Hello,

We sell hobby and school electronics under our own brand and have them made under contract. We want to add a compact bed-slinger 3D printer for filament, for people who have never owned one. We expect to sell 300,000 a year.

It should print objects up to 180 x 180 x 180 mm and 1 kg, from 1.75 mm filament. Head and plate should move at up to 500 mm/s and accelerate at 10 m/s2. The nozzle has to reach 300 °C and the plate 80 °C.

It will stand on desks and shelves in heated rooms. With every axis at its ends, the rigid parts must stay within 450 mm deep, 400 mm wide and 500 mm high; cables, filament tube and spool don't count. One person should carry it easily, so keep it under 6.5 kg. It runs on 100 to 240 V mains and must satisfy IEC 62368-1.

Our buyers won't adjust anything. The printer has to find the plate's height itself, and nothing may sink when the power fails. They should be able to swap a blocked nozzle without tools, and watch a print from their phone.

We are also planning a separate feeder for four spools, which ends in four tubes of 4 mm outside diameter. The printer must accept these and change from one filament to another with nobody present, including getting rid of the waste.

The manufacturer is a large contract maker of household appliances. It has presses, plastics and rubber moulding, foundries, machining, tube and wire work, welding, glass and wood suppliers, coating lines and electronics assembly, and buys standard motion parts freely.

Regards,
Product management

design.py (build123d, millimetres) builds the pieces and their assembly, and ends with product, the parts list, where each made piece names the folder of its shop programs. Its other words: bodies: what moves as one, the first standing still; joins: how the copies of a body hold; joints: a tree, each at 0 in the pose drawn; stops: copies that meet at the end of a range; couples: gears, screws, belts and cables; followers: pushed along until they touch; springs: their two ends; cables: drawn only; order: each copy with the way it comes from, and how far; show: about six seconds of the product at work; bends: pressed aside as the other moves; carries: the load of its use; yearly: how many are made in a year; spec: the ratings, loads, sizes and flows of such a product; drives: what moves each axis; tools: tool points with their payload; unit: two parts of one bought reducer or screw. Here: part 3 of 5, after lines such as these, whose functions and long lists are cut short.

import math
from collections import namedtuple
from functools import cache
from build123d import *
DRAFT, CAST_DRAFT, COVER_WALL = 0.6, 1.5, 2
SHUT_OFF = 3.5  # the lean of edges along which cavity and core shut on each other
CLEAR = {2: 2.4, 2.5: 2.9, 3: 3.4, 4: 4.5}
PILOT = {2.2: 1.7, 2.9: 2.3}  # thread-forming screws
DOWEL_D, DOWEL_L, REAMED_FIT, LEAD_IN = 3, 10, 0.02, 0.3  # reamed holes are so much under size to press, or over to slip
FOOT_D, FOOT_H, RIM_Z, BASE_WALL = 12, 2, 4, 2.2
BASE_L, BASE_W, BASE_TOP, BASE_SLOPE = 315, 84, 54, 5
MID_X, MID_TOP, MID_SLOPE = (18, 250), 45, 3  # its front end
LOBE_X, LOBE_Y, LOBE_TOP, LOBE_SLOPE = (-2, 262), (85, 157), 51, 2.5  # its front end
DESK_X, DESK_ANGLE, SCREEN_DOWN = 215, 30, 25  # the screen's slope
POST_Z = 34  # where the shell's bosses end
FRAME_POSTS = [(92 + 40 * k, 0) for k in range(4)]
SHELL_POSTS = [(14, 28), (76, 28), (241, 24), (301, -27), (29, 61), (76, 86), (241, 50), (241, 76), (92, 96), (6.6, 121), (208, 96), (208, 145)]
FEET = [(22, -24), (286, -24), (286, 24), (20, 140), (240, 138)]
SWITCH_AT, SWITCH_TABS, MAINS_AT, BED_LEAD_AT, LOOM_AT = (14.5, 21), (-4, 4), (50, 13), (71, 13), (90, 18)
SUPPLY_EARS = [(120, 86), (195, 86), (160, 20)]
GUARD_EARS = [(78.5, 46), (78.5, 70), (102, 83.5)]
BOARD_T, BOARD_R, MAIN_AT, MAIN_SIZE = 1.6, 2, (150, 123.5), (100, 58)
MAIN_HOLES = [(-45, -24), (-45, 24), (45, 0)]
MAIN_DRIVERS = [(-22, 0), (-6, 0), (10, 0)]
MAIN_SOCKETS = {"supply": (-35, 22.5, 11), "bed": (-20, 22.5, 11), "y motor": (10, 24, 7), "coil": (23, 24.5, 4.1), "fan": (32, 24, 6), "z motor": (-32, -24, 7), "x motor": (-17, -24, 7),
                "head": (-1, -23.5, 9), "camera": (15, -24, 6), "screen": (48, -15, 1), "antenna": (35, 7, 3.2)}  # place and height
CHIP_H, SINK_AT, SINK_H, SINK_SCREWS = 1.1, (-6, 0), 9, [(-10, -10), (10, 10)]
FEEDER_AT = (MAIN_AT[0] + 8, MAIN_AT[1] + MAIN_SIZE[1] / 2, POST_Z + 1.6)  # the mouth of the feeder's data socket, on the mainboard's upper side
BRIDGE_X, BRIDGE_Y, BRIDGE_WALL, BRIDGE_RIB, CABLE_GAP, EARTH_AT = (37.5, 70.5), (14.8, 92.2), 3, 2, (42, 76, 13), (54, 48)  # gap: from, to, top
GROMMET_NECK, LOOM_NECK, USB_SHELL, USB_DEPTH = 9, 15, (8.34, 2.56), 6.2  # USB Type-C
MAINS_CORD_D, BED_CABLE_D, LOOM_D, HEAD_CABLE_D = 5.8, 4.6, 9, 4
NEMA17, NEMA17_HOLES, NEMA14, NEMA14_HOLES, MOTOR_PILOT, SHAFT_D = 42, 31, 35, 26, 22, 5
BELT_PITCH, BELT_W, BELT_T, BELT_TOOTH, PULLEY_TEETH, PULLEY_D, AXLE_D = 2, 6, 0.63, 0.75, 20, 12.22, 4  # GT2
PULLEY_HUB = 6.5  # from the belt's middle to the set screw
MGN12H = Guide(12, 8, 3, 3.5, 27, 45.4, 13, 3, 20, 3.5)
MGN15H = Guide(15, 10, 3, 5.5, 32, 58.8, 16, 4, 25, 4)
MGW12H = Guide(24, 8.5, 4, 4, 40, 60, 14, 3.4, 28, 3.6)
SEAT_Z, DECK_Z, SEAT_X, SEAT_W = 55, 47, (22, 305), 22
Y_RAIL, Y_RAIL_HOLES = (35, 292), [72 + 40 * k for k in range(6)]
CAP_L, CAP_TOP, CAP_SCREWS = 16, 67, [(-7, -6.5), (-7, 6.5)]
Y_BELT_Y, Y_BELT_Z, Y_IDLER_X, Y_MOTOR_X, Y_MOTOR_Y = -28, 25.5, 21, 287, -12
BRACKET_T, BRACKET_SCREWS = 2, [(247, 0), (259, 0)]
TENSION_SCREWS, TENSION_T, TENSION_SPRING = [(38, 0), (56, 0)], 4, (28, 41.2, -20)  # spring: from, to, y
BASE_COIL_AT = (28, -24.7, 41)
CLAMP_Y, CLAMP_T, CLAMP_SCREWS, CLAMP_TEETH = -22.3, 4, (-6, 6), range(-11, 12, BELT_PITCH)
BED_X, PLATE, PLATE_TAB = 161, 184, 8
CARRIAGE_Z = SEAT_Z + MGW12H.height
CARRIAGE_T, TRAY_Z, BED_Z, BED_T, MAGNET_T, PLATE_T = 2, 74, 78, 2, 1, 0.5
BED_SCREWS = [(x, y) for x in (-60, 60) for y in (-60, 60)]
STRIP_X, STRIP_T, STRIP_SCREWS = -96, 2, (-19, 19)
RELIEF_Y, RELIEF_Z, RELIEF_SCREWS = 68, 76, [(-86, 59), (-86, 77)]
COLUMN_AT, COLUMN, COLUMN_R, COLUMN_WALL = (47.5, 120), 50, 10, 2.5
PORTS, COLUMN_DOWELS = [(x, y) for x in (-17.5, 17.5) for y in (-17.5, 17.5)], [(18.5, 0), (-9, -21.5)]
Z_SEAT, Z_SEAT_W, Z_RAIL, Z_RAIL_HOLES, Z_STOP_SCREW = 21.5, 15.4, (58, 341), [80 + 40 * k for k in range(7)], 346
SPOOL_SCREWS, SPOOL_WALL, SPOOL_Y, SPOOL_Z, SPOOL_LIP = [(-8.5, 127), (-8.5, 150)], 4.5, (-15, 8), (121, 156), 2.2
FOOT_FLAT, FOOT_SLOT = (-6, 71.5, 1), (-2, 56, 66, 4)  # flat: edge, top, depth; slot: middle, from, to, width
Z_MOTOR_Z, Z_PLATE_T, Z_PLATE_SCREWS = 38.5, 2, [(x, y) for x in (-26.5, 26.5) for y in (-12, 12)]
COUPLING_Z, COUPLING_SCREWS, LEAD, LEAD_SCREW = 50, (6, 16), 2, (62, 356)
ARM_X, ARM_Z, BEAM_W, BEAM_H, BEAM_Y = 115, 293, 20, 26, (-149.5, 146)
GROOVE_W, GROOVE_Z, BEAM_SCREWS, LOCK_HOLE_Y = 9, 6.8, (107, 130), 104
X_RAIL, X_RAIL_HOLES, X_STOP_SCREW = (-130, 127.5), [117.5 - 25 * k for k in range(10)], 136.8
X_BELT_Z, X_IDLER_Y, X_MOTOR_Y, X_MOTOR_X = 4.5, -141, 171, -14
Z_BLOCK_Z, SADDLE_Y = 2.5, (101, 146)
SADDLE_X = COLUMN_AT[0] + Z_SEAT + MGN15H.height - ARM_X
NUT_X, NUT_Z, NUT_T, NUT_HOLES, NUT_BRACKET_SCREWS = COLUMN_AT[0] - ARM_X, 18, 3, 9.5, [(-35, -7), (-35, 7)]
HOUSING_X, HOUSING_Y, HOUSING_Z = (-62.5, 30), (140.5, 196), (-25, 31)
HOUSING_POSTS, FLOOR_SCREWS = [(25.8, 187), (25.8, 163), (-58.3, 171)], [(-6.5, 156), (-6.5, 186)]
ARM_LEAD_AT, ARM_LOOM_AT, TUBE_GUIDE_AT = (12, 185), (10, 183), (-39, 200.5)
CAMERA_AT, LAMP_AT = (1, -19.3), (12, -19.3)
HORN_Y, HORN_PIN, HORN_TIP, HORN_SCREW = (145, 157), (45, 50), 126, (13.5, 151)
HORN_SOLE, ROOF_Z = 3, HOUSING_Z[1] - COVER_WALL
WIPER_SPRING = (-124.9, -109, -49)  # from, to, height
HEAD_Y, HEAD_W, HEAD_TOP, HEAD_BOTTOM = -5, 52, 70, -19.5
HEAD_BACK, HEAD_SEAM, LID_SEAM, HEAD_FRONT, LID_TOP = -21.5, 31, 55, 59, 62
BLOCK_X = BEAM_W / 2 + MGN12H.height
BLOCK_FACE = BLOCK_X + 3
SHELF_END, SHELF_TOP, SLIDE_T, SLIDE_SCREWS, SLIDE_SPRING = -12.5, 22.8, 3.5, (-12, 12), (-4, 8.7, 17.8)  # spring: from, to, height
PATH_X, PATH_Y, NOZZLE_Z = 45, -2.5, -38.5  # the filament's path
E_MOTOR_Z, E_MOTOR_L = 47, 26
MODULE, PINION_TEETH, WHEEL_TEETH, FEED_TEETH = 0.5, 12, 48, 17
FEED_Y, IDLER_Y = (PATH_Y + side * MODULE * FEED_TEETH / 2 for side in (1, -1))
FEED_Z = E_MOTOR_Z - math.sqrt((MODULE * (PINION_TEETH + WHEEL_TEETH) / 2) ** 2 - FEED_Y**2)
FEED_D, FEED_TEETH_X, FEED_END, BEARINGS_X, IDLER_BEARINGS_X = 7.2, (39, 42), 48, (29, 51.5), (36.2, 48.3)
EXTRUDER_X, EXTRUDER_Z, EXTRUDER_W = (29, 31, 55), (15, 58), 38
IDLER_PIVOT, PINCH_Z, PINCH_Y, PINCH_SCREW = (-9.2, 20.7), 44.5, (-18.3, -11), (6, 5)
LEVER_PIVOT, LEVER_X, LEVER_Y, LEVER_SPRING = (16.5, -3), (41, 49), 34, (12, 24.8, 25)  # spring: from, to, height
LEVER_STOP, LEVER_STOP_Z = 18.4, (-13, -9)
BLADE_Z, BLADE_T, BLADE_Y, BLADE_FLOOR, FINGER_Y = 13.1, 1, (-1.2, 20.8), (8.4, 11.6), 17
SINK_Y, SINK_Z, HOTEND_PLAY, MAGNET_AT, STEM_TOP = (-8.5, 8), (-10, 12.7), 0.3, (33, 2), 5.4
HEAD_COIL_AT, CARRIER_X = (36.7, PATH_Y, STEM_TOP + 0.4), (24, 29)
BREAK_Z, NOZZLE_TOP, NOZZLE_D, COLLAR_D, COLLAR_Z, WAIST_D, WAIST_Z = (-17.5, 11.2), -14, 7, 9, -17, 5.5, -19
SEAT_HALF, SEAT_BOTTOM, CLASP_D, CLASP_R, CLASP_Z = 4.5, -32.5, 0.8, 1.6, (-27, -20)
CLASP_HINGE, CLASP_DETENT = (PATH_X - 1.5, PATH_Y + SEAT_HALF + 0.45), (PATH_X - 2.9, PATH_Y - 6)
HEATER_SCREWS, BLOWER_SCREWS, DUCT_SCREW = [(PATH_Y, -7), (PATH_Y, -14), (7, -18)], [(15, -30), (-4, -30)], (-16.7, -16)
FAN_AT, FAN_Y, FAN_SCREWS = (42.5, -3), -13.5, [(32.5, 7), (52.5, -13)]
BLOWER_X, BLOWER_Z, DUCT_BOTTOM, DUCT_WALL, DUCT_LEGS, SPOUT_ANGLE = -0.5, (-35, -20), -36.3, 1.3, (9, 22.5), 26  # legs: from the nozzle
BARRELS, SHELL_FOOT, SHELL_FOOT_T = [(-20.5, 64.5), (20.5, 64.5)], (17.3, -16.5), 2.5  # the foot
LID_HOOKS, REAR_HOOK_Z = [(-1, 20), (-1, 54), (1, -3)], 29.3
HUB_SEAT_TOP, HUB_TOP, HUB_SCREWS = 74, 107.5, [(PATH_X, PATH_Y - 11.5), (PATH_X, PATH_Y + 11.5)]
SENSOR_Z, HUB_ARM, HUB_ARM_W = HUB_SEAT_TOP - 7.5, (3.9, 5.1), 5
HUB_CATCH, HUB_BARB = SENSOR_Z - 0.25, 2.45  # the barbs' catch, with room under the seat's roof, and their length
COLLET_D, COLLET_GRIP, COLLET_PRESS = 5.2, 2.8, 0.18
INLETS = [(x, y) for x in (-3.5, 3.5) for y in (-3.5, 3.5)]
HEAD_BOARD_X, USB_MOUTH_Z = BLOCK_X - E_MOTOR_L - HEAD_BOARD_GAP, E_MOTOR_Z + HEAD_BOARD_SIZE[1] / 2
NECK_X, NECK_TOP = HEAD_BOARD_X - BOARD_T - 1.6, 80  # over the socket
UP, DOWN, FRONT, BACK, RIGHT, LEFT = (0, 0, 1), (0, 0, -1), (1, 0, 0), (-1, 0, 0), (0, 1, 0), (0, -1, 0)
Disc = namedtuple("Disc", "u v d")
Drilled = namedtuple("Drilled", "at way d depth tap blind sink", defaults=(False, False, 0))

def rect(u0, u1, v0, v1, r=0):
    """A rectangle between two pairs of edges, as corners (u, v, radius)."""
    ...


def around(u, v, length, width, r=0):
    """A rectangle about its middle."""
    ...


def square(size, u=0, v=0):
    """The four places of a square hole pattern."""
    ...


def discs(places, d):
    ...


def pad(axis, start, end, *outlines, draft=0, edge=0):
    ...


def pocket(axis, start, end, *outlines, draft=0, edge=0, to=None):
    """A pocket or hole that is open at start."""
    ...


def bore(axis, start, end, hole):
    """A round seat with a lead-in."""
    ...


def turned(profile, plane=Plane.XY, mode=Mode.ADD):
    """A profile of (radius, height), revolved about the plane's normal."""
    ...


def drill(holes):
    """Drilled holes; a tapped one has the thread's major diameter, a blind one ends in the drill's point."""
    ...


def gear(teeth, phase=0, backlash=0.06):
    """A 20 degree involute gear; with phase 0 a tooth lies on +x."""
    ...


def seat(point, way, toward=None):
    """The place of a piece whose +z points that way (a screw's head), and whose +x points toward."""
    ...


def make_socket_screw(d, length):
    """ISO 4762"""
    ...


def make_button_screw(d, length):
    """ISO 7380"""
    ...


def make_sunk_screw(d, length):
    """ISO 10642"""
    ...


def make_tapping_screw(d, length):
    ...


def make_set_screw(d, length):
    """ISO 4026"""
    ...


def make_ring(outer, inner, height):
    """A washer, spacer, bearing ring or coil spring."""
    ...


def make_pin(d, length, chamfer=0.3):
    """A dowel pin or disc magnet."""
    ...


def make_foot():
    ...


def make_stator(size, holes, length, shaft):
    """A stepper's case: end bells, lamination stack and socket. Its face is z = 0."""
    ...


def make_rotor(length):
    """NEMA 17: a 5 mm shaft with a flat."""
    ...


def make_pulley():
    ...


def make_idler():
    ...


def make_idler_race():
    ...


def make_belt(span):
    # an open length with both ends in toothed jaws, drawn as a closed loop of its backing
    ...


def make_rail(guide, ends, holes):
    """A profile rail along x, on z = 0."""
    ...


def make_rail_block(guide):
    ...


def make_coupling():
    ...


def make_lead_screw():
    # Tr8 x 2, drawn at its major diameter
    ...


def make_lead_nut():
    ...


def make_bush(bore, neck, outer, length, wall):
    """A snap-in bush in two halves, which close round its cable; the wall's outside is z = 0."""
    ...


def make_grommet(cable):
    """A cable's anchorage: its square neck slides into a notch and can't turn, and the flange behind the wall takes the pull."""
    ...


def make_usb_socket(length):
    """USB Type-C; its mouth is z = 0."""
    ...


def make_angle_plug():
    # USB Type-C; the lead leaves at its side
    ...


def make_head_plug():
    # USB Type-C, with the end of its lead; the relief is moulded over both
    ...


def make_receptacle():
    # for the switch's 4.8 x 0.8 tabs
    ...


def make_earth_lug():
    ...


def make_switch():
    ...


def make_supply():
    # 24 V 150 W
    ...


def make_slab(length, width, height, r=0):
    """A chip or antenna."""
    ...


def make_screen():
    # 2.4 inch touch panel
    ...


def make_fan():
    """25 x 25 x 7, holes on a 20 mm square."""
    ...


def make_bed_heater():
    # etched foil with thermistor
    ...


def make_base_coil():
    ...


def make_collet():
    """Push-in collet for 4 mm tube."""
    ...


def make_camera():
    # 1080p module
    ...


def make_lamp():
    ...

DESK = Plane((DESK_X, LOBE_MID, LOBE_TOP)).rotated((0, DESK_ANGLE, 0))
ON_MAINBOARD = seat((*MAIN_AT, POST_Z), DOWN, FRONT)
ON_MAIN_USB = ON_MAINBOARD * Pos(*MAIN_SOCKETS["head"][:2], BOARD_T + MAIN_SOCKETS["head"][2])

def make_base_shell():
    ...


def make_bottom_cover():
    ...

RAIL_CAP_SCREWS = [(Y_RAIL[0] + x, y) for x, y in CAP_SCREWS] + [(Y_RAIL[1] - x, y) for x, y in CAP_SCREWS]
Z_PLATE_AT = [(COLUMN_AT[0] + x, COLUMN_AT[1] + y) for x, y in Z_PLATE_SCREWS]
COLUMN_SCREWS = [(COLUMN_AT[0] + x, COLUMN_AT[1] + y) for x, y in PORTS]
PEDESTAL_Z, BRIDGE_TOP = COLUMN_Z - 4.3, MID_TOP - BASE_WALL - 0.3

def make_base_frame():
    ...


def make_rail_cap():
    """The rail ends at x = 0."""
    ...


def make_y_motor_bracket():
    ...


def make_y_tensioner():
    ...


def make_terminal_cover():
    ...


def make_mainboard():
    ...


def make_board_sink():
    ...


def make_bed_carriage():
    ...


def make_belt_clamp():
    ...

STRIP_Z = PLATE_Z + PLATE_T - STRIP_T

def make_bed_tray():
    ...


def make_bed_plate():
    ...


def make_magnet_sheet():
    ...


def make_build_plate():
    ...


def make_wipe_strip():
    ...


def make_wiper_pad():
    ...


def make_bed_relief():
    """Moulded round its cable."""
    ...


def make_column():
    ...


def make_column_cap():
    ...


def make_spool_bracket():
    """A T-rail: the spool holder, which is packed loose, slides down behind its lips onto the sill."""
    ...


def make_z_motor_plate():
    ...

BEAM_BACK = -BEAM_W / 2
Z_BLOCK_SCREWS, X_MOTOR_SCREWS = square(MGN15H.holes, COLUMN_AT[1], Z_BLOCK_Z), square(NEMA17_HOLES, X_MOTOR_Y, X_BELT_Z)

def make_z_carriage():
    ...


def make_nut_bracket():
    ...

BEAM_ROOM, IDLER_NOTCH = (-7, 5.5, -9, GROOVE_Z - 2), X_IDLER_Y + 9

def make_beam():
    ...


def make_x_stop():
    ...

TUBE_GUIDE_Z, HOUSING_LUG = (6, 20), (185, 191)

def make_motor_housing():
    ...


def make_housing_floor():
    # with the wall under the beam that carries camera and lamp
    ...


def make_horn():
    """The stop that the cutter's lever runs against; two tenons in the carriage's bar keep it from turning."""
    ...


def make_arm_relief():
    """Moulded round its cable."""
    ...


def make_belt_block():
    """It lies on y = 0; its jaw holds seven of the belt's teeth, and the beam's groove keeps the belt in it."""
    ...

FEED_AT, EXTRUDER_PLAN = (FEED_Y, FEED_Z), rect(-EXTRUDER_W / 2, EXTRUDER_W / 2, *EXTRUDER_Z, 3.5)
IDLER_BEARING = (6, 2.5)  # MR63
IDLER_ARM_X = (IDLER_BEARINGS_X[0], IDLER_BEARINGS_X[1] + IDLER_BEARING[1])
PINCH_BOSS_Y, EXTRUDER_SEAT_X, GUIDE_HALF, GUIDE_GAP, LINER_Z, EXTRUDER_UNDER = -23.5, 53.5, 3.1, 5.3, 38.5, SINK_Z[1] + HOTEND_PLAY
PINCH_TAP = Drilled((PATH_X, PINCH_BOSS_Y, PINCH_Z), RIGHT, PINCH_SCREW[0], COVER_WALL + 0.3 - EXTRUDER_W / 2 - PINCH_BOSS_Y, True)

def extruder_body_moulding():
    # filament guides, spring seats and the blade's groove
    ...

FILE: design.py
def make_extruder_body():
    with BuildPart() as body:
        add(extruder_body_moulding())
        drill([PINCH_TAP])
    return body.part


JOURNAL_D, SHOULDER_D, WHEEL_SEAT_D, WHEEL_X, INDICATOR_X = 3, 3.9, 4, (32.3, 35.9, FEED_TEETH_X[0]), (55.8, 58.3)
GEAR_TIP_D = MODULE * (FEED_TEETH + 2)
FEED_SHAFT_STEPS = [(JOURNAL_D, BEARINGS_X[0], BEARINGS_X[0] + 3), (WHEEL_SEAT_D, BEARINGS_X[0] + 3, FEED_TEETH_X[0]), (GEAR_TIP_D, *FEED_TEETH_X), (FEED_D, FEED_TEETH_X[1], FEED_END),
                    (WHEEL_SEAT_D, FEED_END, BEARINGS_X[1]), (JOURNAL_D, BEARINGS_X[1], INDICATOR_X[1])]
IDLER_GEAR_STEPS = [(JOURNAL_D, IDLER_ARM_X[0], IDLER_BEARINGS_X[0] + IDLER_BEARING[1]), (SHOULDER_D, IDLER_BEARINGS_X[0] + IDLER_BEARING[1], FEED_TEETH_X[0]), (GEAR_TIP_D, *FEED_TEETH_X),
                    (FEED_D, FEED_TEETH_X[1], FEED_END), (SHOULDER_D, FEED_END, IDLER_BEARINGS_X[1]), (JOURNAL_D, IDLER_BEARINGS_X[1], IDLER_ARM_X[1])]


def geared_shaft(steps):
    """Steps (diameter, from, to) along z: journals, a gear, the knurled barrel that grips the filament, and a knurled seat for a wheel."""
    (first, start, _), (last, _, end) = steps[0], steps[-1]
    sides = [(min(d, FEED_D) / 2, z) for d, *ends in steps for z in ends]
    sides = [p for k, p in enumerate(sides) if sides.count(p) == 1]
    with BuildPart() as shaft:
        turned([(0, start), (first / 2 - 0.3, start), (first / 2, start + 0.3), *sides[1:-1], (last / 2, end - 0.3), (last / 2 - 0.3, end), (0, end)])
        extrude(Pos(0, 0, FEED_TEETH_X[0]) * gear(FEED_TEETH), FEED_TEETH_X[1] - FEED_TEETH_X[0], dir=UP)
    return shaft.part


def make_feed_shaft():
    return geared_shaft(FEED_SHAFT_STEPS)


def make_idler_gear():
    return geared_shaft(IDLER_GEAR_STEPS)


def make_liner():
    # its mouth is chamfered
    with BuildPart() as liner:
        turned([(1, LINER_Z), (2, LINER_Z), (2, EXTRUDER_Z[1]), (1.7, EXTRUDER_Z[1]), (1, EXTRUDER_Z[1] - 2)])
    return liner.part


def make_reduction_wheel():
    with BuildPart() as wheel:
        extrude(Pos(0, 0, WHEEL_X[0]) * gear(WHEEL_TEETH, backlash=0.1), WHEEL_X[1] - WHEEL_X[0], dir=UP)
        pocket("z", WHEEL_X[1], WHEEL_X[1] - 1.2, Disc(0, 0, 19))
        pad("z", WHEEL_X[0], WHEEL_X[2], Disc(0, 0, 7.6), draft=1)
        bore("z", WHEEL_X[2], WHEEL_X[0], Disc(0, 0, WHEEL_SEAT_D - 0.1))
    return wheel.part


def make_indicator():
    with BuildPart() as wheel:
        pad("z", *INDICATOR_X, Disc(0, 0, 23))
        bore("z", *INDICATOR_X, Disc(0, 0, JOURNAL_D - 0.1))
        pocket("z", INDICATOR_X[1], INDICATOR_X[0],
               *([(r * math.cos(math.radians(60 * k + a)), r * math.sin(math.radians(60 * k + a)), 0.8) for r, a in ((4.4, -19), (10.4, -23), (10.4, 23), (4.4, 19))] for k in range(6)))
    return wheel.part

def make_idler_arm():
    """The spring presses its paddle, and its forks press the idler on the filament. Its nose stops it only when the nip is empty, at 1.3 mm; its heel ends the opening."""
    (py, pz), nose, paddle, web, middle = IDLER_PIVOT, PATH_Y - GUIDE_HALF, PINCH_Y[1], -14.5, sum(IDLER_ARM_X) / 2
    with BuildPart() as arm:
        pad("x", *IDLER_ARM_X, [(py - 3.1, pz - 3.1, 3), (py + 3.1, pz - 3.1, 3), (py + 3.1, FEED_Z - 4.9), (IDLER_Y + 3.8, FEED_Z - 3.4, 1), (IDLER_Y + 3.8, FEED_Z + 3.4, 1), (paddle + 3.5, FEED_Z + 5.6),
                                (paddle + 3.5, PINCH_Z), (nose + 0.05, PINCH_Z + 1.5), (nose + 0.05, PINCH_Z + 3.5), (paddle - 0.06, PINCH_Z + 3.5, 1), (paddle - 0.06, FEED_Z + 8, 1),
                                (web - 1.5, FEED_Z + 7.2, 0.6), (web - 1.5, FEED_Z + 5.4), (web, FEED_Z + 4), (web, FEED_Z - 5), (py - 3.1, pz + 2)], draft=0.55)
        pad("y", paddle + 0.5, paddle - 1.2, Disc(PATH_X, PINCH_Z, 3), edge=0.5)
        pocket("y", 0, web + 2.5, rect(IDLER_BEARINGS_X[0] + IDLER_BEARING[1] - 0.05, IDLER_BEARINGS_X[1] + 0.05, FEED_Z - 5.3, FEED_Z + 5.3), draft=0.55)
        for end in IDLER_ARM_X:
            through = end + math.copysign(IDLER_BEARING[1] + 0.1, middle - end)
            bore("x", end, through, Disc(IDLER_Y, FEED_Z, IDLER_BEARING[0] - 0.04))
            pocket("x", end, through, rect(IDLER_Y, IDLER_Y + 5, FEED_Z - 1.65, FEED_Z + 1.65))
            bore("x", end, middle, Disc(py, pz, 3.15))
    return arm.part


def make_cutter_lever():
    """The horn meets its button 3.2 times as far from the pivot as the blade; its tail rests on the head block's post."""
    (py, pz), (_, spring_y, spring_z), back, tail, blade, button = LEVER_PIVOT, LEVER_SPRING, LEVER_Y - 0.5, LEVER_STOP_Z[0], BLADE_Z + BLADE_T / 2, HORN_PIN[1]
    with BuildPart() as lever:
        pad("x", *LEVER_X[::-1], [(py - 4.6, pz - 4.6, 4.5), (LEVER_STOP, pz - 4.6, 0.8), (LEVER_STOP, tail, 0.5), (LEVER_STOP + 2.8, tail, 1), (py + 5.1, pz - 2), (py + 5.1, pz + 4), (23.5, 7), (29.5, 12, 3), (32, 30),
                                  (back, 44), (back, button + 2, 0.5), (back - 3.4, button + 2, 0.5), (29, 44), (spring_y, spring_z + 2.5), (spring_y, spring_z - 2.5), (23.3, 18), (21.5, 15), (21.5, 12.2, 0.6),
                                  (FINGER_Y - 1.8, 12.2, 0.5), (FINGER_Y - 3, 3), (py - 4.6, pz + 2, 2)], draft=DRAFT)
        pad("y", LEVER_Y - 3, LEVER_Y, Disc(PATH_X, button, 10), edge=0.4)
        pad("x", LEVER_X[1], PATH_X - 1.1, Disc(FINGER_Y, blade, 2.9), rect(FINGER_Y - 1.3, FINGER_Y + 1.3, 11, blade), draft=DRAFT)  # moves the blade
        pocket("x", LEVER_X[0], LEVER_X[1] - 2.5, [(15.9, 2.6, 0.8), (20, 2.6, 0.8), (22.4, 10, 0.8), (16.9, 10, 0.8)], [(24, 12, 0.8), (27.4, 13, 0.8), (29.3, 27, 0.8), (26.9, 27, 0.8), (26.8, 21.5), (24, 15.5)], draft=1)
        pocket("x", *LEVER_X, Disc(py, pz, 5.12), draft=DRAFT)
    return lever.part


BLADE_PLAN, BLADE_NOTCH, BLADE_BEVEL = rect(PATH_X - 3, PATH_X + 3, *BLADE_Y), rect(PATH_X - 1.3, PATH_X + 4, FINGER_Y - 1.5, FINGER_Y + 1.5, 0.3), 18


def make_blade():
    run = BLADE_T / math.tan(math.radians(BLADE_BEVEL))
    with BuildPart() as blade:
        pad("z", BLADE_Z, BLADE_Z + BLADE_T, BLADE_PLAN)
        pocket("z", BLADE_Z, BLADE_Z + BLADE_T, BLADE_NOTCH)
        pocket("x", PATH_X - 4, PATH_X + 4, [(BLADE_Y[0], BLADE_Z), (BLADE_Y[0] + run, BLADE_Z + BLADE_T), (BLADE_Y[0], BLADE_Z + BLADE_T)])
    return blade.part


BREAK_D, BREAK_TAPER, BREAK_LAND, MELT_D, ORIFICE_D = 3, (0.15, 0.6), 4, 2, 0.4
BREAK_SEAT, BREAK_L = BREAK_D - REAMED_FIT, BREAK_Z[1] - BREAK_Z[0]
BREAK_MOUTH = Drilled((0, 0, BREAK_L), DOWN, MELT_D, 2, sink=2.3)
BREAK_PROFILE = [(BREAK_D / 2 - BREAK_TAPER[0], 0), (BREAK_D / 2, BREAK_TAPER[1]), (BREAK_D / 2, BREAK_L - BREAK_TAPER[1]), (BREAK_D / 2 - BREAK_TAPER[0], BREAK_L)]
SINK_INLET = Drilled((PATH_X, PATH_Y, SINK_Z[1]), DOWN, MELT_D, SINK_Z[1] - BREAK_Z[1], sink=3.2)
SINK_SLIP = Drilled((PATH_X, PATH_Y, SINK_Z[0]), UP, BREAK_D + 0.1, BREAK_Z[1] - BREAK_LAND - SINK_Z[0], blind=True, sink=3.8)
SINK_LAND = Drilled(SINK_SLIP.at, UP, BREAK_SEAT, BREAK_Z[1] - SINK_Z[0])
MAGNET_SEAT = Drilled((MAGNET_AT[0], PATH_Y, MAGNET_AT[1]), FRONT, 5.1, 2)


def hot_sink_section():
    """Fins on both sides of the core, and a stem behind for the magnet, whose top faces the coil."""
    (low, top), (stem_x, stem_z) = SINK_Z, MAGNET_AT
    levels, stem_low = [low + k * (top - low - 1.5) / 5 for k in range(6)], 2 * stem_z - STEM_TOP
    front, back = ([(PATH_X + side * reach, z + rise) for z in fins for reach, rise in ((3, 0), (9, 0), (9, 1.5), (3, 1.5))] for side, fins in ((1, levels), (-1, levels[:2])))
    stem = [(PATH_X - 3, stem_z), (stem_x + 3.2, stem_z), (stem_x + 3.2, stem_low), (stem_x, stem_low), (stem_x, STEM_TOP), (PATH_X - 3, STEM_TOP), (PATH_X - 3, top - 1), (PATH_X - 2, top)]
    return front[1:-1] + stem[::-1] + back[:0:-1]


def make_hot_sink():
    # the heat break slips in with thermal paste, and is pressed into a short land, up to its shoulder
    with BuildPart() as sink:
        pad("y", *SINK_Y, hot_sink_section())
        drill([SINK_INLET, SINK_SLIP, SINK_LAND, MAGNET_SEAT])
    return sink.part


def make_heat_break():
    # hard-drawn tube
    with BuildPart() as tube:
        turned([(MELT_D / 2, 0), *BREAK_PROFILE, (MELT_D / 2, BREAK_L)])
        drill([BREAK_MOUTH])
    return tube.part


NOZZLE_CONE, NOZZLE_FLAT, NOZZLE_LAND = 3, 1.2, 1.6


def make_nozzle():
    # its waist slides into the heater's fork, which takes the feed's push and the plate's touch
    melt_end = NOZZLE_Z + NOZZLE_LAND
    with BuildPart() as nozzle:
        turned([(ORIFICE_D / 2, NOZZLE_Z), (NOZZLE_FLAT / 2, NOZZLE_Z), (NOZZLE_D / 2, NOZZLE_Z + NOZZLE_CONE), (NOZZLE_D / 2, WAIST_Z), (WAIST_D / 2, WAIST_Z), (WAIST_D / 2, COLLAR_Z),
                (COLLAR_D / 2, COLLAR_Z), (COLLAR_D / 2, NOZZLE_TOP), (BREAK_SEAT / 2 + LEAD_IN, NOZZLE_TOP), (BREAK_SEAT / 2, NOZZLE_TOP - LEAD_IN), (BREAK_SEAT / 2, BREAK_Z[0]),
                (MELT_D / 2, BREAK_Z[0]), (MELT_D / 2, melt_end), (ORIFICE_D / 2, melt_end - 0.3 * (MELT_D - ORIFICE_D))])
    return nozzle.part


CLASP_FRONT = PATH_X + (NOZZLE_D + CLASP_D) / 2 - 0.15


def clasp_corners():
    """From one pin round the nozzle, in to the notch and out to the tab, and back to the other pin."""
    (low, top), flank, flare = CLASP_Z, Vector(-1, 1).normalized(), Vector(-1, 0).rotate(Axis.Z, 70)
    knee = Vector(CLASP_DETENT) + Vector(1, 1).normalized() * CLASP_R - flank * 2.3
    detent = knee + flank * (2.3 + CLASP_R * math.tan(math.radians(flank.get_angle(flare)) / 2))
    plan = [Vector(CLASP_HINGE), Vector(CLASP_FRONT, CLASP_HINGE[1]), Vector(CLASP_FRONT, knee.Y), knee, detent, detent + flare * 8]
    return [plan[0] + Vector(0, 0, top - 3.3), *(p + Vector(0, 0, top) for p in plan), *(p + Vector(0, 0, low) for p in plan[::-1]), plan[0] + Vector(0, 0, low + 3.3)]


def make_clasp():
    # a wire bail: a finger swings it by its tab; shut, it presses the nozzle on the heater and catches in the seat's notch
    with BuildPart() as clasp:
        with BuildLine() as path:
            FilletPolyline(*clasp_corners(), radius=CLASP_R)
        with BuildSketch(Plane(clasp_corners()[0])):
            Circle(CLASP_D / 2)
        sweep(path=path.wire())
    return clasp.part


SOCK_TOP = COLLAR_Z - 0.5


def make_sock():
    # of a silicone for 300 C; it pulls off downward
    step, front = CLASP_Z[0] - 0.6, CLASP_FRONT + CLASP_D / 2 + 0.05
    with BuildPart() as sock:
        pad("z", SOCK_TOP, step - 1.2, rect(37, front + 1.4, PATH_Y - 8.3, PATH_Y + 8.3, 2.5))
        pad("z", step - 1.2, SEAT_BOTTOM - 2, rect(37, front + 0.8, PATH_Y - 6, PATH_Y + 6, 2))
        pocket("z", SOCK_TOP, step, rect(34, front, PATH_Y - 7, PATH_Y + 7, 1.5))
        pocket("z", step, SEAT_BOTTOM, rect(34, PATH_X + NOZZLE_D / 2, PATH_Y - SEAT_HALF, PATH_Y + SEAT_HALF, 2))
        pocket("z", SOCK_TOP, step, rect(34, PATH_X - 2.8, PATH_Y - 9.5, PATH_Y), draft=SHUT_OFF)
        pocket("z", SOCK_TOP, SEAT_BOTTOM, rect(32.5, 38.2, PATH_Y - 10, PATH_Y + 10), draft=SHUT_OFF)
        pocket("z", SEAT_BOTTOM, SEAT_BOTTOM - 2, Disc(PATH_X, PATH_Y, NOZZLE_D - 0.3))
    return sock.part


def make_duct():
    # the blower's air crosses behind the hotend into two legs, whose spouts face each other and slope down at the nozzle's tip; it carries the hotend's fan
    (near, far), t, low, slope, leg_top = DUCT_LEGS, DUCT_WALL, DUCT_BOTTOM, math.tan(math.radians(SPOUT_ANGLE)), CLASP_Z[0] - 0.8
    inner, cross_top, cross_end, fan_back, lip = FAN_Y + 3, -24, 35.5, CARRIER_X[1] + 0.4, low + 3
    leg = [(near, low), (far, low, 2), (far, leg_top, 2), (near + (leg_top - lip - 1.5) / slope, leg_top), (near, lip + 1.5)]
    passage = [(near - 0.1, low + 0.6), (near + (t - 0.6) / slope, low + t), (far - t, low + t, 0.8), (far - t, leg_top - t, 0.8), (near + (leg_top - t - lip) / slope, leg_top - t), (near - 0.1, lip)]

    def both(section):
        return [[(PATH_Y + side * across, *rest) for across, *rest in section] for side in (-1, 1)]

    def cross(inset):
        left, right, top = PATH_Y - far + inset, PATH_Y + far - inset, BLOWER_Z[1] - inset
        return [(left, low + inset, 2 - inset), (right, low + inset, 2 - inset), (right, cross_top - inset, 2 - inset), (inner - inset, cross_top - inset), (inner - inset, top), (left, top, 2 - inset)]

    with BuildPart() as duct:
        pad("x", BLOCK_FACE, cross_end, cross(0), draft=DRAFT)
        pad("x", BLOCK_FACE, LID_SEAM + t, *both(leg), draft=DRAFT)
        pad("x", BLOCK_FACE, cross_end, rect(FAN_Y - 0.35, inner, BLOWER_Z[1] - 1, -14), draft=DRAFT)
        pad("x", BLOCK_FACE, LID_SEAM - 0.3, rect(FAN_Y - 0.35, FAN_Y + 4.7, -15.6, 10), draft=DRAFT)
        pad("x", BLOCK_FACE, BLOCK_FACE + 3, rect(-19.9, FAN_Y, BLOWER_Z[1] - 1, DUCT_SCREW[1] + 3))
        pocket("x", BLOCK_FACE, cross_end - t, cross(t), draft=DRAFT, edge=0.6)
        pocket("x", BLOCK_FACE, LID_SEAM, *both(passage), draft=DRAFT)
        pocket("x", LID_SEAM + t, cross_end, rect(PATH_Y - near - 1.5, PATH_Y + near + 1.5, low - 2, leg_top), draft=SHUT_OFF)
        pocket("x", BLOCK_FACE, BLOCK_FACE + 3, Disc(*DUCT_SCREW, CLEAR[2.5]))
        pocket("x", BLOCK_FACE, fan_back, rect(FAN_Y - 0.6, FAN_Y + 5, -19.9, 11), draft=SHUT_OFF)
        pocket("y", FAN_Y - 1, FAN_Y, rect(BLOCK_FACE + 3, 56, -16, 11))
        pocket("y", FAN_Y, FAN_Y + 5, Disc(*FAN_AT, 21), *discs(FAN_SCREWS, PILOT[2.2]))
    return duct.part


def hook(side, z, root, catch, tip, ramp=0):
    """A snap arm along x inside a side wall; its barb points outward, and catches square or on a ramp of that run."""
    run, land = (math.copysign(size, tip - catch) for size in (ramp / 2, 0.45))
    pad("x", root, tip, rect(side * 22.4, side * 23.65, z - 2, z + 2), draft=0.55)
    pad("z", z - 1.5, z + 1.5, [(catch - run, side * 23.4), (catch + run, side * 24.35), (catch + run + land, side * 24.35), (tip, side * 23.4)])


CHEEK_X, CHEEK_SEAM = 19.5, 15
CHEEK_GATE, GATE_ROOM = (23.9, 24.9), 0.7  # the rear cover's gate under its right cheek: from y, to y; the rebate for its stub
REAR_CATCH, LID_CATCH, WINDOW_X, WINDOW_Z = 37.5, 46.5, (-4.5, 27), (32.5, 62)


def make_head_rear_cover():
    half, under, bar, cheek = HEAD_W / 2, 23, 3.2, 2.3
    inner, taper = half - COVER_WALL, (HEAD_SEAM - BLOCK_X + 4) * math.tan(math.radians(DRAFT))
    (x0, x1), (z0, z1) = WINDOW_X, WINDOW_Z
    with BuildPart() as cover:
        pad("x", HEAD_SEAM, HEAD_BACK, rect(-half, half, under, HEAD_TOP, 5), draft=DRAFT, edge=3.8)
        pad("x", HEAD_SEAM, CHEEK_X, rect(half - cheek, half, CHEEK_SEAM, under + 6), rect(-half, cheek - half, CHEEK_SEAM, under + 6), draft=DRAFT)
        pad("z", HEAD_TOP - 2.2, NECK_TOP, around(NECK_X, 0, 15, 21, 3), draft=1)
        pocket("x", HEAD_SEAM, HEAD_BACK + COVER_WALL, rect(-inner, inner, under + COVER_WALL, HEAD_TOP - COVER_WALL, 3), draft=DRAFT, edge=1.8)
        pocket("x", HEAD_SEAM, BLOCK_X - 4, rect(-inner, inner, under - 0.8, under + 7), to=rect(taper - inner, inner - taper, under, under + 6.5))
        pocket("z", NECK_TOP, HEAD_TOP - 4, around(NECK_X, 0, 11, 17, 1.5), draft=1)
        pocket("z", HEAD_TOP + 1, HEAD_TOP - 3.5, *(around(12.5, y, 21, 3, 1.5) for y in (-12, 12)))
        for side in (-1, 1):
            pad("x", HEAD_BACK + 1.5, HEAD_SEAM, rect(side * 21.8, side * 24.9, REAR_HOOK_Z - 2.6, REAR_HOOK_Z + 2.6), draft=0.55)
            hook(side, REAR_HOOK_Z, HEAD_SEAM, REAR_CATCH, REAR_CATCH + 3)  # it lets go when the sides are squeezed
            pocket("y", side * half, side * (half - 2.6), [(x0, z0 + bar, 1.2), (x1 - bar, z1, 1.2), (x0, z1, 2)], [(x0 + bar, z0, 1.2), (x1, z0, 2), (x1, z1 - bar, 1.2)], draft=10)
    return cover.part


def make_head_shell():
    half, bridge, lean = HEAD_W / 2, HEAD_SEAM + 6, math.tan(math.radians(SHUT_OFF))
    with BuildPart() as shell:
        pad("x", HEAD_SEAM, LID_SEAM, rect(-half, half, HEAD_BOTTOM, LID_TOP, 4.5), draft=DRAFT)
        pad("x", HEAD_SEAM, bridge, [(-half, 50), (half, 50), (half, HEAD_TOP, 5), (-half, HEAD_TOP, 5)], draft=DRAFT)
        pad("x", HEAD_SEAM, HEAD_SEAM + 12, *discs(BARRELS, 8.6), draft=DRAFT, edge=0.8)
        pocket("x", HEAD_SEAM, LID_SEAM, rect(COVER_WALL - half, half - COVER_WALL, HEAD_BOTTOM - 4, LID_TOP - COVER_WALL, 2.5), draft=DRAFT)
        pad("x", HEAD_SEAM, CHEEK_X, *(rect(side * (half - COVER_WALL), side * half, -10, CHEEK_SEAM - 0.1) for side in (-1, 1)), draft=DRAFT)
        pocket("x", HEAD_SEAM, bridge - COVER_WALL, rect(-15.5, 15.5, LID_TOP - 4, HEAD_TOP - COVER_WALL, 1), draft=DRAFT)
        pocket("x", LID_SEAM, bridge, rect(-17.8, 17.8, LID_TOP - 4, LID_TOP + 2), draft=SHUT_OFF)
        pocket("x", HEAD_SEAM + 12, HEAD_SEAM + 4.5, *discs(BARRELS, 5.1), draft=DRAFT)
        pocket("x", HEAD_SEAM + 4.5, HEAD_SEAM, *discs(BARRELS, CLEAR[2.5]))
        for side, z in LID_HOOKS:  # grooves for the hooks
            pocket("x", CHEEK_X, LID_CATCH + 0.1, rect(side * 23, side * 24.8, z - 2.3, z + 2.3), draft=0.55)
        flare = (LID_SEAM - REAR_CATCH) * lean
        for side in (-1, 1):
            pocket("x", LID_SEAM, REAR_CATCH - 0.1, rect(side * (23.2 - flare), side * 24.7, REAR_HOOK_Z - 2.05 - flare, REAR_HOOK_Z + 2.05 + flare),
                   to=rect(side * 23.2, side * 24.5, REAR_HOOK_Z - 2.05, REAR_HOOK_Z + 2.05))
        pocket("y", -half, 3 - half, Disc(*FAN_AT, 22), Disc(PATH_X, PINCH_Z, 6.6))
        pocket("x", LID_SEAM, LEVER_X[0] - 1.6, rect(half - 5, half + 2, 5.5, 58.1), draft=SHUT_OFF)
        pocket("x", CHEEK_X, HEAD_SEAM + GATE_ROOM, rect(23, CHEEK_GATE[1] + 0.4, CHEEK_SEAM - GATE_ROOM - 0.1, CHEEK_SEAM + 0.5), draft=DRAFT)
        y, z = SHELL_FOOT  # a third screw holds the wall under the lever's slot
        inner, step = half - COVER_WALL + 0.03, z + 3.4  # below this step the walls are drawn toward the front, inside and out
        pocket("x", LID_SEAM, HEAD_SEAM, rect(-inner - 0.25, inner + 0.25, HEAD_BOTTOM - 6, step + (LID_SEAM - HEAD_SEAM) * lean), to=rect(-inner, inner, HEAD_BOTTOM - 5, step))
        pad("x", HEAD_SEAM, HEAD_SEAM + SHELL_FOOT_T, [(y - 3, HEAD_BOTTOM + 0.1, 2.5), (half - 0.1, HEAD_BOTTOM + 0.1, 4.4), (half - 0.1, z + 3), (y - 3, z + 3, 2.5)])
        pocket("x", HEAD_SEAM + SHELL_FOOT_T, HEAD_SEAM, Disc(y, z, CLEAR[2.5]))
    return shell.part


def make_head_lid():
    half = HEAD_W / 2 - 0.25
    with BuildPart() as lid:
        pad("x", LID_SEAM, HEAD_FRONT, rect(-half, half, HEAD_BOTTOM + 0.25, LID_TOP - 0.25, 4.25), draft=1, edge=3)
        pocket("x", LID_SEAM, HEAD_FRONT - COVER_WALL, rect(3.4 - half, half - 3.4, HEAD_BOTTOM + 2.5, LID_TOP - 2.5, 2))
        pocket("x", HEAD_FRONT, HEAD_FRONT - COVER_WALL, Disc(*FEED_AT, 28), draft=40)
        pocket("x", HEAD_FRONT, LID_SEAM + 1, *(around(y, LID_TOP, 3, 3.2, 1.2) for y in (-16, 16)), draft=1)
        for side, z in LID_HOOKS:
            hook(side, z, LID_SEAM, LID_CATCH, LID_CATCH - 3, ramp=0.55)  # it pulls off by hand, for a change of hotend
    return lid.part


def make_head_relief():
    """Moulded over the plug and its lead; its spigot leads the plug into the socket, and two barbs under the roof take the cable's pull."""
    under = HEAD_TOP - COVER_WALL - 0.5 - NECK_TOP
    with BuildPart() as relief:
        pad("z", 0, 3.5, around(0, 0, 14.6, 20.6, 2.8), draft=1, edge=0.6)
        pad("z", 3.5, 10, Disc(0, 0, 12.5), draft=2, edge=0.6)
        pad("z", 10, 15, Disc(0, 0, 7.5), draft=2)
        pad("z", 0, under, around(0, 0, 11.2, 17.2, 1.6), draft=1)
        pad("z", under, under - 2, *(rect(-4.6, -0.8, side * 6.8, side * 8.9) for side in (-1, 1)), draft=18)
        add(seat((0, 0, USB_MOUTH_Z - NECK_TOP), UP, RIGHT) * make_head_plug(), mode=Mode.SUBTRACT)
    return relief.part


def make_hub_seat():
    """It stands on the extruder about the filament's path, and houses the filament sensor."""
    low = EXTRUDER_Z[1]
    with BuildPart() as hub_seat:
        pad("z", low, HUB_SEAT_TOP, around(0, 0, 15.4, 17, 3.5), draft=1, edge=0.8)
        pad("z", low, low + COVER_WALL, around(0, 0, 8, 28.4, 3))
        pocket("z", low, SENSOR_Z, around(0, 0, 12, 13.4, 2), draft=1)
        pocket("z", low, low + 4, rect(-9, -4.8, 1.8, 5.7), draft=SHUT_OFF)
        pad("z", SENSOR_Z, low, Disc(0, 0, 4.6), draft=DRAFT)
        pocket("z", low, SENSOR_Z - 1.5, rect(-0.9, 0.9, 0, 3), draft=DRAFT)  # for the sensor's feeler
        pocket("z", HUB_SEAT_TOP, SENSOR_Z + 2, Disc(0, 0, 11.8), draft=DRAFT)
        pad("z", SENSOR_Z + 2, HUB_SEAT_TOP - 2.2, Disc(0, 0, 6.2), draft=DRAFT)
        pocket("z", SENSOR_Z + 2, SENSOR_Z, *(rect(side * 3.2, side * (HUB_ARM[1] + 0.05), -HUB_ARM_W / 2 - 0.1, HUB_ARM_W / 2 + 0.1) for side in (-1, 1)))
        pocket("z", HUB_SEAT_TOP - 2.2, SENSOR_Z + 2, Disc(0, 0, 4.2), draft=15)
        pocket("z", low, SENSOR_Z + 2, Disc(0, 0, 2.7), draft=0.55)
        pocket("z", low + COVER_WALL, low, *(Disc(0, y - PATH_Y, CLEAR[2]) for x, y in HUB_SCREWS))
    return hub_seat.part


HUB_W, HUB_SHOULDER = 17.6, 80


def make_hub():
    """Four inlets run together in a funnel; two arms catch under the seat's roof."""
    (inner, outer), nose = HUB_ARM, HUB_SEAT_TOP - 2
    with BuildPart() as hub:
        pad("z", HUB_TOP, HUB_SHOULDER, around(0, 0, HUB_W, HUB_W, 5), draft=DRAFT, edge=0.8)
        pad("z", HUB_SHOULDER, HUB_SEAT_TOP, Disc(0, 0, 13.4), draft=1)
        pad("z", HUB_SEAT_TOP, SENSOR_Z + 2.5, Disc(0, 0, 11.65), draft=DRAFT)  # spigot, nose and arms
        pocket("z", SENSOR_Z, HUB_SEAT_TOP, Disc(0, 0, 8.8), around(0, 0, 14, HUB_ARM_W + 2), draft=DRAFT)
        pad("z", HUB_SEAT_TOP, nose, Disc(0, 0, 6.2))
        for side in (-1, 1):
            pad("z", HUB_SEAT_TOP, HUB_CATCH - HUB_BARB, rect(side * inner, side * outer, -HUB_ARM_W / 2, HUB_ARM_W / 2), draft=0.55)
            pad("y", -2, 2, [(side * (outer - 0.3), HUB_CATCH), (side * (outer + 0.5), HUB_CATCH), (side * (outer + 0.5), HUB_CATCH - 0.45), (side * (outer - 0.3), HUB_CATCH - HUB_BARB)])
        pocket("z", HUB_TOP, HUB_SHOULDER + 3, around(0, 0, HUB_W - 3.2, HUB_W - 3.2, 3.4), draft=DRAFT)
        pocket("z", HUB_SHOULDER + 3, nose, Disc(0, 0, 13), draft=26)
    return hub.part


def make_hub_lid():
    with BuildPart() as lid:
        pad("z", HUB_TOP, HUB_TOP + 1.6, around(0, 0, HUB_W, HUB_W, 5), edge=0.5)
        pad("z", HUB_TOP, HUB_TOP + 1.6 - COLLET_GRIP, around(0, 0, HUB_W - 3.2, HUB_W - 3.2, 3.4), draft=DRAFT)
        pocket("z", HUB_TOP + 1.6, HUB_TOP + 1.6 - COLLET_GRIP, *discs(INLETS, COLLET_D - COLLET_PRESS))
    return lid.part


# ---------------------------------------------------------------- springs
Spring = namedtuple("Spring", "outer wire coils start end free")
SPRINGS = {"tension": Spring(7.2, 1.2, 5, TENSION_SPRING[0] - 0.15, TENSION_SPRING[1], 16.8), "slide": Spring(4.5, 0.7, 9, *SLIDE_SPRING[:2], 16.3),
           "wiper": Spring(5.5, 0.5, 8, WIPER_SPRING[0], WIPER_SPRING[1] - 0.1, 20), "pinch": Spring(4.8, 0.8, 4, *PINCH_Y, 8.6), "lever": Spring(4.2, 0.4, 13, *LEVER_SPRING[:2], 17.4)}


def make_spring(name):
    spring = SPRINGS[name]
    return make_ring(spring.outer, spring.outer - 2 * spring.wire, spring.end - spring.start)


# ---------------------------------------------------------------- assembly
ON_COLUMN, ON_BED, ON_ARM, ON_HEAD = Pos(*COLUMN_AT, 0), Pos(BED_X, 0, 0), Pos(ARM_X, 0, ARM_Z), Pos(ARM_X, HEAD_Y, ARM_Z)
ON_PATH = ON_HEAD * Pos(PATH_X, PATH_Y, 0)
ON_HEAD_BOARD, ON_HEAD_USB = ON_HEAD * seat((HEAD_BOARD_X, 0, E_MOTOR_Z), BACK, LEFT), ON_HEAD * seat((NECK_X, 0, USB_MOUTH_Z), UP, RIGHT)
SINK_TOP = BOARD_T + CHIP_H + SINK_H
SET_SCREW_WAY = (-COLUMN / 2, FOOT_SLOT[0], 0)
MESH = Vector(0, FEED_Y, FEED_Z - E_MOTOR_Z)


def on_wall(foot, z, way, slope):
    """A place on the base's sloping wall, over a point of its rim."""
    lean = math.radians(slope)
    return seat(Vector(*foot, z) - Vector(way) * (z - RIM_Z) * math.tan(lean), Vector(way) * math.cos(lean) + Vector(UP) * math.sin(lean), Vector(UP) * math.cos(lean) - Vector(way) * math.sin(lean))


SWITCH_PLACE = on_wall((0, SWITCH_AT[0]), SWITCH_AT[1], BACK, BASE_SLOPE)
BUSH_PLACES = [on_wall((MID_X[0], y), z, BACK, MID_SLOPE) for y, z in (MAINS_AT, BED_LEAD_AT)]
LOOM_PLACES = [on_wall((LOOM_AT[0], LOBE_Y[1]), LOOM_AT[1], RIGHT, LOBE_SLOPE), ON_ARM * seat((*ARM_LOOM_AT, HOUSING_Z[0] - COVER_WALL), DOWN)]

if __name__ == "__main__":
    y_motor, y_pulley, y_idler = (seat((x, y, Y_BELT_Z), LEFT, BACK) for x, y in ((Y_MOTOR_X, Y_MOTOR_Y), (Y_MOTOR_X, Y_BELT_Y), (Y_IDLER_X, Y_BELT_Y)))
    x_motor, x_pulley, x_idler = (ON_ARM * seat((x, y, X_BELT_Z), FRONT, DOWN) for x, y in ((X_MOTOR_X, X_MOTOR_Y), (0, X_MOTOR_Y), (0, X_IDLER_Y)))
    z_shaft, coupling_place = (ON_COLUMN * seat((0, 0, z), UP, SET_SCREW_WAY) for z in (Z_MOTOR_Z, COUPLING_Z))
    feed, roller = (ON_HEAD * seat((0, y, FEED_Z), FRONT, LEFT) for y in (FEED_Y, IDLER_Y))
    pulley, idler, race, fan, collet = make_pulley(), make_idler(), make_idler_race(), make_fan(), make_collet()
    rail_cap, belt_block, foot = make_rail_cap(), make_belt_block(), make_foot()
    loom_bush, receptacle = make_bush(LOOM_D, LOOM_NECK, LOOM_NECK + 3, 6, BASE_WALL), make_receptacle()
    m3x6, m3x8, m3x10 = (make_button_screw(3, length) for length in (6, 8, 10))
    m25x6, m25x8 = (make_button_screw(2.5, length) for length in (6, 8))
    st22, st29 = make_tapping_screw(2.2, 6.5), make_tapping_screw(2.9, 9.5)
    assembly = Compound(children=[
        Pos() * make_base_frame(),  # Base frame-1
        Pos() * make_base_shell(),  # Base shell-1
        Pos() * make_bottom_cover(),  # Bottom cover-1
        *[seat((x, y, POST_Z - 2), DOWN) * st29 for x, y in SHELL_POSTS + FRAME_POSTS],  # Cover screw
        *[Pos(x, y, FOOT_H) * foot for x, y in FEET],  # Foot
        SWITCH_PLACE * make_switch(),  # Power switch-1
        *[SWITCH_PLACE * Pos(x, 0, 0) * receptacle for x in SWITCH_TABS],  # Tab receptacle
        BUSH_PLACES[0] * make_grommet(MAINS_CORD_D),  # Mains cord-1
        BUSH_PLACES[1] * make_grommet(BED_CABLE_D),  # Bed cable grommet-1
        *[place * loom_bush for place in LOOM_PLACES],  # Loom bush
        Pos() * make_supply(),  # Power supply-1
        *[seat((x, y, POST_Z - 1), DOWN) * st29 for x, y in SUPPLY_EARS],  # Supply screw
        Pos() * make_terminal_cover(),  # Terminal cover-1
        *[seat((x, y, POST_Z - 2), DOWN) * st29 for x, y in GUARD_EARS],  # Terminal cover screw
        seat((*EARTH_AT, 35.5), DOWN, RIGHT) * make_earth_lug(),  # Earth lug-1
        seat((*EARTH_AT, 34.7), DOWN) * make_ring(8, 4.3, 0.5),  # Earth washer-1
        seat((*EARTH_AT, 34.2), DOWN) * make_button_screw(4, 8),  # Earth screw-1
        ON_MAINBOARD * make_mainboard(),  # Mainboard-1
        *[ON_MAINBOARD * Pos(x, y, BOARD_T) * st29 for x, y in MAIN_HOLES],  # Mainboard screw
        *[ON_MAINBOARD * Pos(x, y, BOARD_T) * make_slab(4.4, 9.7, CHIP_H) for x, y in MAIN_DRIVERS],  # Stepper driver
        ON_MAIN_USB * make_usb_socket(MAIN_SOCKETS["head"][2]),  # Mainboard socket-1
        ON_MAIN_USB * make_angle_plug(),  # Mainboard plug-1
        seat(FEEDER_AT, RIGHT, FRONT) * make_usb_socket(7.3),  # Feeder socket-1
        ON_MAINBOARD * Pos(*SINK_AT, BOARD_T + CHIP_H) * make_board_sink(),  # Board heat sink-1
        ON_MAINBOARD * Pos(*SINK_AT, SINK_TOP) * fan,  # Board fan-1
        *[ON_MAINBOARD * Pos(SINK_AT[0] + x, SINK_AT[1] + y, SINK_TOP + 7) * make_tapping_screw(2.2, 13) for x, y in SINK_SCREWS],  # Board fan screw
        seat((*MAIN_AT, LOBE_TOP - BASE_WALL), DOWN, FRONT) * make_slab(40, 10, 0.6, 1),  # Antenna-1
        DESK.location * Pos(SCREEN_DOWN, 0, 0) * make_screen(),  # Screen-1

        Pos(0, 0, SEAT_Z) * make_rail(MGW12H, Y_RAIL, Y_RAIL_HOLES),  # Y rail-1
        *[Pos(x, 0, SEAT_Z + MGW12H.seat) * make_socket_screw(4, 10) for x in Y_RAIL_HOLES],  # Y rail screw
        *[place * rail_cap for place in (Pos(Y_RAIL[0], 0, 0), Pos(Y_RAIL[1], 0, 0) * Rot(0, 0, 180))],  # Rail cap
        *[Pos(x, y, CAP_TOP - 2) * make_button_screw(2.5, 16) for x, y in RAIL_CAP_SCREWS],  # Rail cap screw
        Pos() * make_y_motor_bracket(),  # Y motor bracket-1
        *[seat((x, y, DECK_Z - BRACKET_T), DOWN) * m3x8 for x, y in BRACKET_SCREWS],  # Y bracket screw
        y_motor * make_stator(NEMA17, NEMA17_HOLES, 40, SHAFT_D),  # Y stator-1
        y_motor * make_rotor(40),  # Y rotor-1
        *[y_motor * Pos(x, y, BRACKET_T) * m3x6 for x, y in square(NEMA17_HOLES)],  # Y motor screw
        *[place * pulley for place in (y_pulley, x_pulley)],  # Pulley
        *[place * seat((8, 0, -PULLEY_HUB), FRONT) * make_set_screw(3, 6) for place in (y_pulley, x_pulley)],  # Pulley set screw
        *[place * idler for place in (y_idler, x_idler)],  # Idler
        *[place * race for place in (y_idler, x_idler)],  # Idler race
        y_idler * Pos(0, 0, -7) * make_pin(AXLE_D, 14, 0.4),  # Y axle-1
        y_pulley * make_belt(Y_MOTOR_X - Y_IDLER_X),  # Y belt-1
        Pos() * make_y_tensioner(),  # Y tensioner-1
        *[seat((x, y, DECK_Z - TENSION_T), DOWN) * make_ring(7, 3.2, 0.5) for x, y in TENSION_SCREWS],  # Tensioner washer
        *[seat((x, y, DECK_Z - TENSION_T - 0.5), DOWN) * m3x10 for x, y in TENSION_SCREWS],  # Tensioner screw
        seat((SPRINGS["tension"].start, TENSION_SPRING[2], Y_BELT_Z), FRONT) * make_spring("tension"),  # Tension spring-1
        seat(BASE_COIL_AT, FRONT, RIGHT) * make_base_coil(),  # Base coil-1
        ON_BED * Pos(0, 0, SEAT_Z) * make_rail_block(MGW12H),  # Y block-1
        ON_BED * make_bed_carriage(),  # Bed carriage-1
        *[ON_BED * Pos(x, y, CARRIAGE_Z + CARRIAGE_T) * make_button_screw(3, 5) for x, y in square(MGW12H.holes)],  # Carriage screw
        ON_BED * make_belt_clamp(),  # Belt clamp-1
        *[ON_BED * Pos(x, CLAMP_Y, CARRIAGE_Z + CARRIAGE_T) * make_socket_screw(2, 6) for x in CLAMP_SCREWS],  # Clamp screw
        ON_BED * make_bed_tray(),  # Bed tray-1
        ON_BED * make_bed_heater(),  # Bed heater-1
        ON_BED * make_bed_plate(),  # Bed plate-1
        *[ON_BED * Pos(x, y, BED_Z + BED_T) * make_sunk_screw(2, 12) for x, y in BED_SCREWS],  # Bed screw
        ON_BED * make_magnet_sheet(),  # Magnet sheet-1
        ON_BED * make_build_plate(),  # Build plate-1
        ON_BED * make_wipe_strip(),  # Wipe strip-1
        *[ON_BED * Pos(STRIP_X, y, STRIP_Z + STRIP_T) * make_sunk_screw(2, 6) for y in STRIP_SCREWS],  # Strip screw
        ON_BED * make_wiper_pad(),  # Wiper pad-1
        ON_BED * make_bed_relief(),  # Bed relief-1
        *[ON_BED * seat((x, y, TRAY_Z - 3), DOWN) * st22 for x, y in RELIEF_SCREWS],  # Bed relief screw
        ON_COLUMN * make_column(),  # Column-1
        *[ON_COLUMN * Pos(x, y, PEDESTAL_Z) * make_pin(DOWEL_D, DOWEL_L) for x, y in COLUMN_DOWELS],  # Column dowel
        *[seat((x, y, PEDESTAL_Z), DOWN) * make_button_screw(4, 12) for x, y in COLUMN_SCREWS],  # Column screw
        ON_COLUMN * make_column_cap(),  # Column cap-1
        ON_COLUMN * seat((Z_SEAT + 4, 0, Z_STOP_SCREW), FRONT) * m3x10,  # Column cap screw-1
        ON_COLUMN * make_spool_bracket(),  # Spool bracket-1
        *[ON_COLUMN * seat((-COLUMN / 2 - 2.5, y, z), BACK) * m3x6 for y, z in SPOOL_SCREWS],  # Spool bracket screw
        ON_COLUMN * seat((Z_SEAT, 0, 0), FRONT, UP) * make_rail(MGN15H, Z_RAIL, Z_RAIL_HOLES),  # Z rail-1
        *[ON_COLUMN * seat((Z_SEAT + MGN15H.seat, 0, z), FRONT) * make_socket_screw(3, 10) for z in Z_RAIL_HOLES],  # Z rail screw
        ON_COLUMN * make_z_motor_plate(),  # Z motor plate-1
        *[seat((x, y, Z_MOTOR_Z), DOWN) * m3x8 for x, y in Z_PLATE_AT],  # Z plate screw
        *[place * make_stator(NEMA17, NEMA17_HOLES, 34, SHAFT_D) for place in (ON_COLUMN * Pos(0, 0, Z_MOTOR_Z), x_motor)],  # Stator
        *[place * make_rotor(34) for place in (z_shaft, x_motor)],  # Rotor
        *[ON_COLUMN * Pos(x, y, Z_MOTOR_Z + Z_PLATE_T) * m3x6 for x, y in square(NEMA17_HOLES)],  # Z motor screw
        coupling_place * make_coupling(),  # Coupling-1
        coupling_place * seat((8, 0, COUPLING_SCREWS[0]), FRONT) * make_set_screw(3, 6),  # Shaft set screw-1
        coupling_place * seat((8, 0, COUPLING_SCREWS[1]), FRONT) * make_set_screw(3, 4),  # Spindle set screw-1
        ON_COLUMN * Pos(0, 0, LEAD_SCREW[0]) * make_lead_screw(),  # Lead screw-1
        ON_ARM * Pos(NUT_X, COLUMN_AT[1], NUT_Z) * make_lead_nut(),  # Lead nut-1
        *[ON_ARM * Pos(NUT_X, COLUMN_AT[1] + side * NUT_HOLES, NUT_Z + NUT_T) * make_socket_screw(3, 6) for side in (-1, 1)],  # Nut screw
        ON_ARM * make_nut_bracket(),  # Nut bracket-1
        *[ON_ARM * seat((x, SADDLE_Y[1] + NUT_T, z), RIGHT) * make_sunk_screw(3, 8) for x, z in NUT_BRACKET_SCREWS],  # Nut bracket screw
        ON_COLUMN * seat((Z_SEAT, 0, ARM_Z + Z_BLOCK_Z), FRONT, UP) * make_rail_block(MGN15H),  # Z block-1
        ON_ARM * make_z_carriage(),  # Z carriage-1
        *[ON_ARM * seat((SADDLE_X + 3, y, z), FRONT) * make_socket_screw(3, 6) for y, z in Z_BLOCK_SCREWS],  # Z block screw
        ON_ARM * make_beam(),  # Beam-1
        *[ON_ARM * seat((BEAM_ROOM[0], y, 0), FRONT) * make_button_screw(4, 12) for y in BEAM_SCREWS],  # Beam screw
        ON_ARM * seat((BEAM_W / 2, 0, 0), FRONT, RIGHT) * make_rail(MGN12H, X_RAIL, X_RAIL_HOLES),  # X rail-1
        *[ON_ARM * seat((BEAM_W / 2 + MGN12H.seat, y, 0), FRONT) * make_socket_screw(3, 8) for y in X_RAIL_HOLES],  # X rail screw
        ON_ARM * make_x_stop(),  # X stop-1
        ON_ARM * seat((BEAM_W / 2 + 3.5, X_STOP_SCREW, 0), FRONT) * m3x8,  # X stop screw-1
        *[ON_ARM * seat((BEAM_BACK, y, z), FRONT) * m3x8 for y, z in X_MOTOR_SCREWS],  # X motor screw
        x_idler * Pos(0, 0, BEAM_BACK) * make_pin(AXLE_D, BEAM_W, 0.4),  # X axle-1
        ON_ARM * seat((0, X_IDLER_Y, X_BELT_Z), FRONT, RIGHT) * make_belt(X_MOTOR_Y - X_IDLER_Y),  # X belt-1
        ON_ARM * make_motor_housing(),  # Motor housing-1
        ON_ARM * make_housing_floor(),  # Housing floor-1
        *[ON_ARM * seat((x, y, HOUSING_Z[0] - COVER_WALL), DOWN) * m3x8 for x, y in FLOOR_SCREWS],  # Floor screw
        *[ON_ARM * seat((x, y, HOUSING_Z[0] - COVER_WALL), DOWN) * st22 for x, y in HOUSING_POSTS],  # Housing screw
        ON_ARM * seat((CAMERA_AT[0], HOUSING_Y[0] + 2.4, CAMERA_AT[1]), LEFT, FRONT) * make_camera(),  # Camera-1
        ON_ARM * seat((LAMP_AT[0], HOUSING_Y[0] + 2.4, LAMP_AT[1]), LEFT, FRONT) * make_lamp(),  # Lamp-1
        ON_ARM * make_horn(),  # Horn-1
        ON_ARM * Pos(*HORN_SCREW, HOUSING_Z[1] + HORN_SOLE + 0.02) * m3x10,  # Horn screw-1
        ON_ARM * Pos(*ARM_LEAD_AT, HOUSING_Z[1]) * make_arm_relief(),  # Arm relief-1
        ON_ARM * Pos(*TUBE_GUIDE_AT, TUBE_GUIDE_Z[1]) * collet,  # Guide collet-1
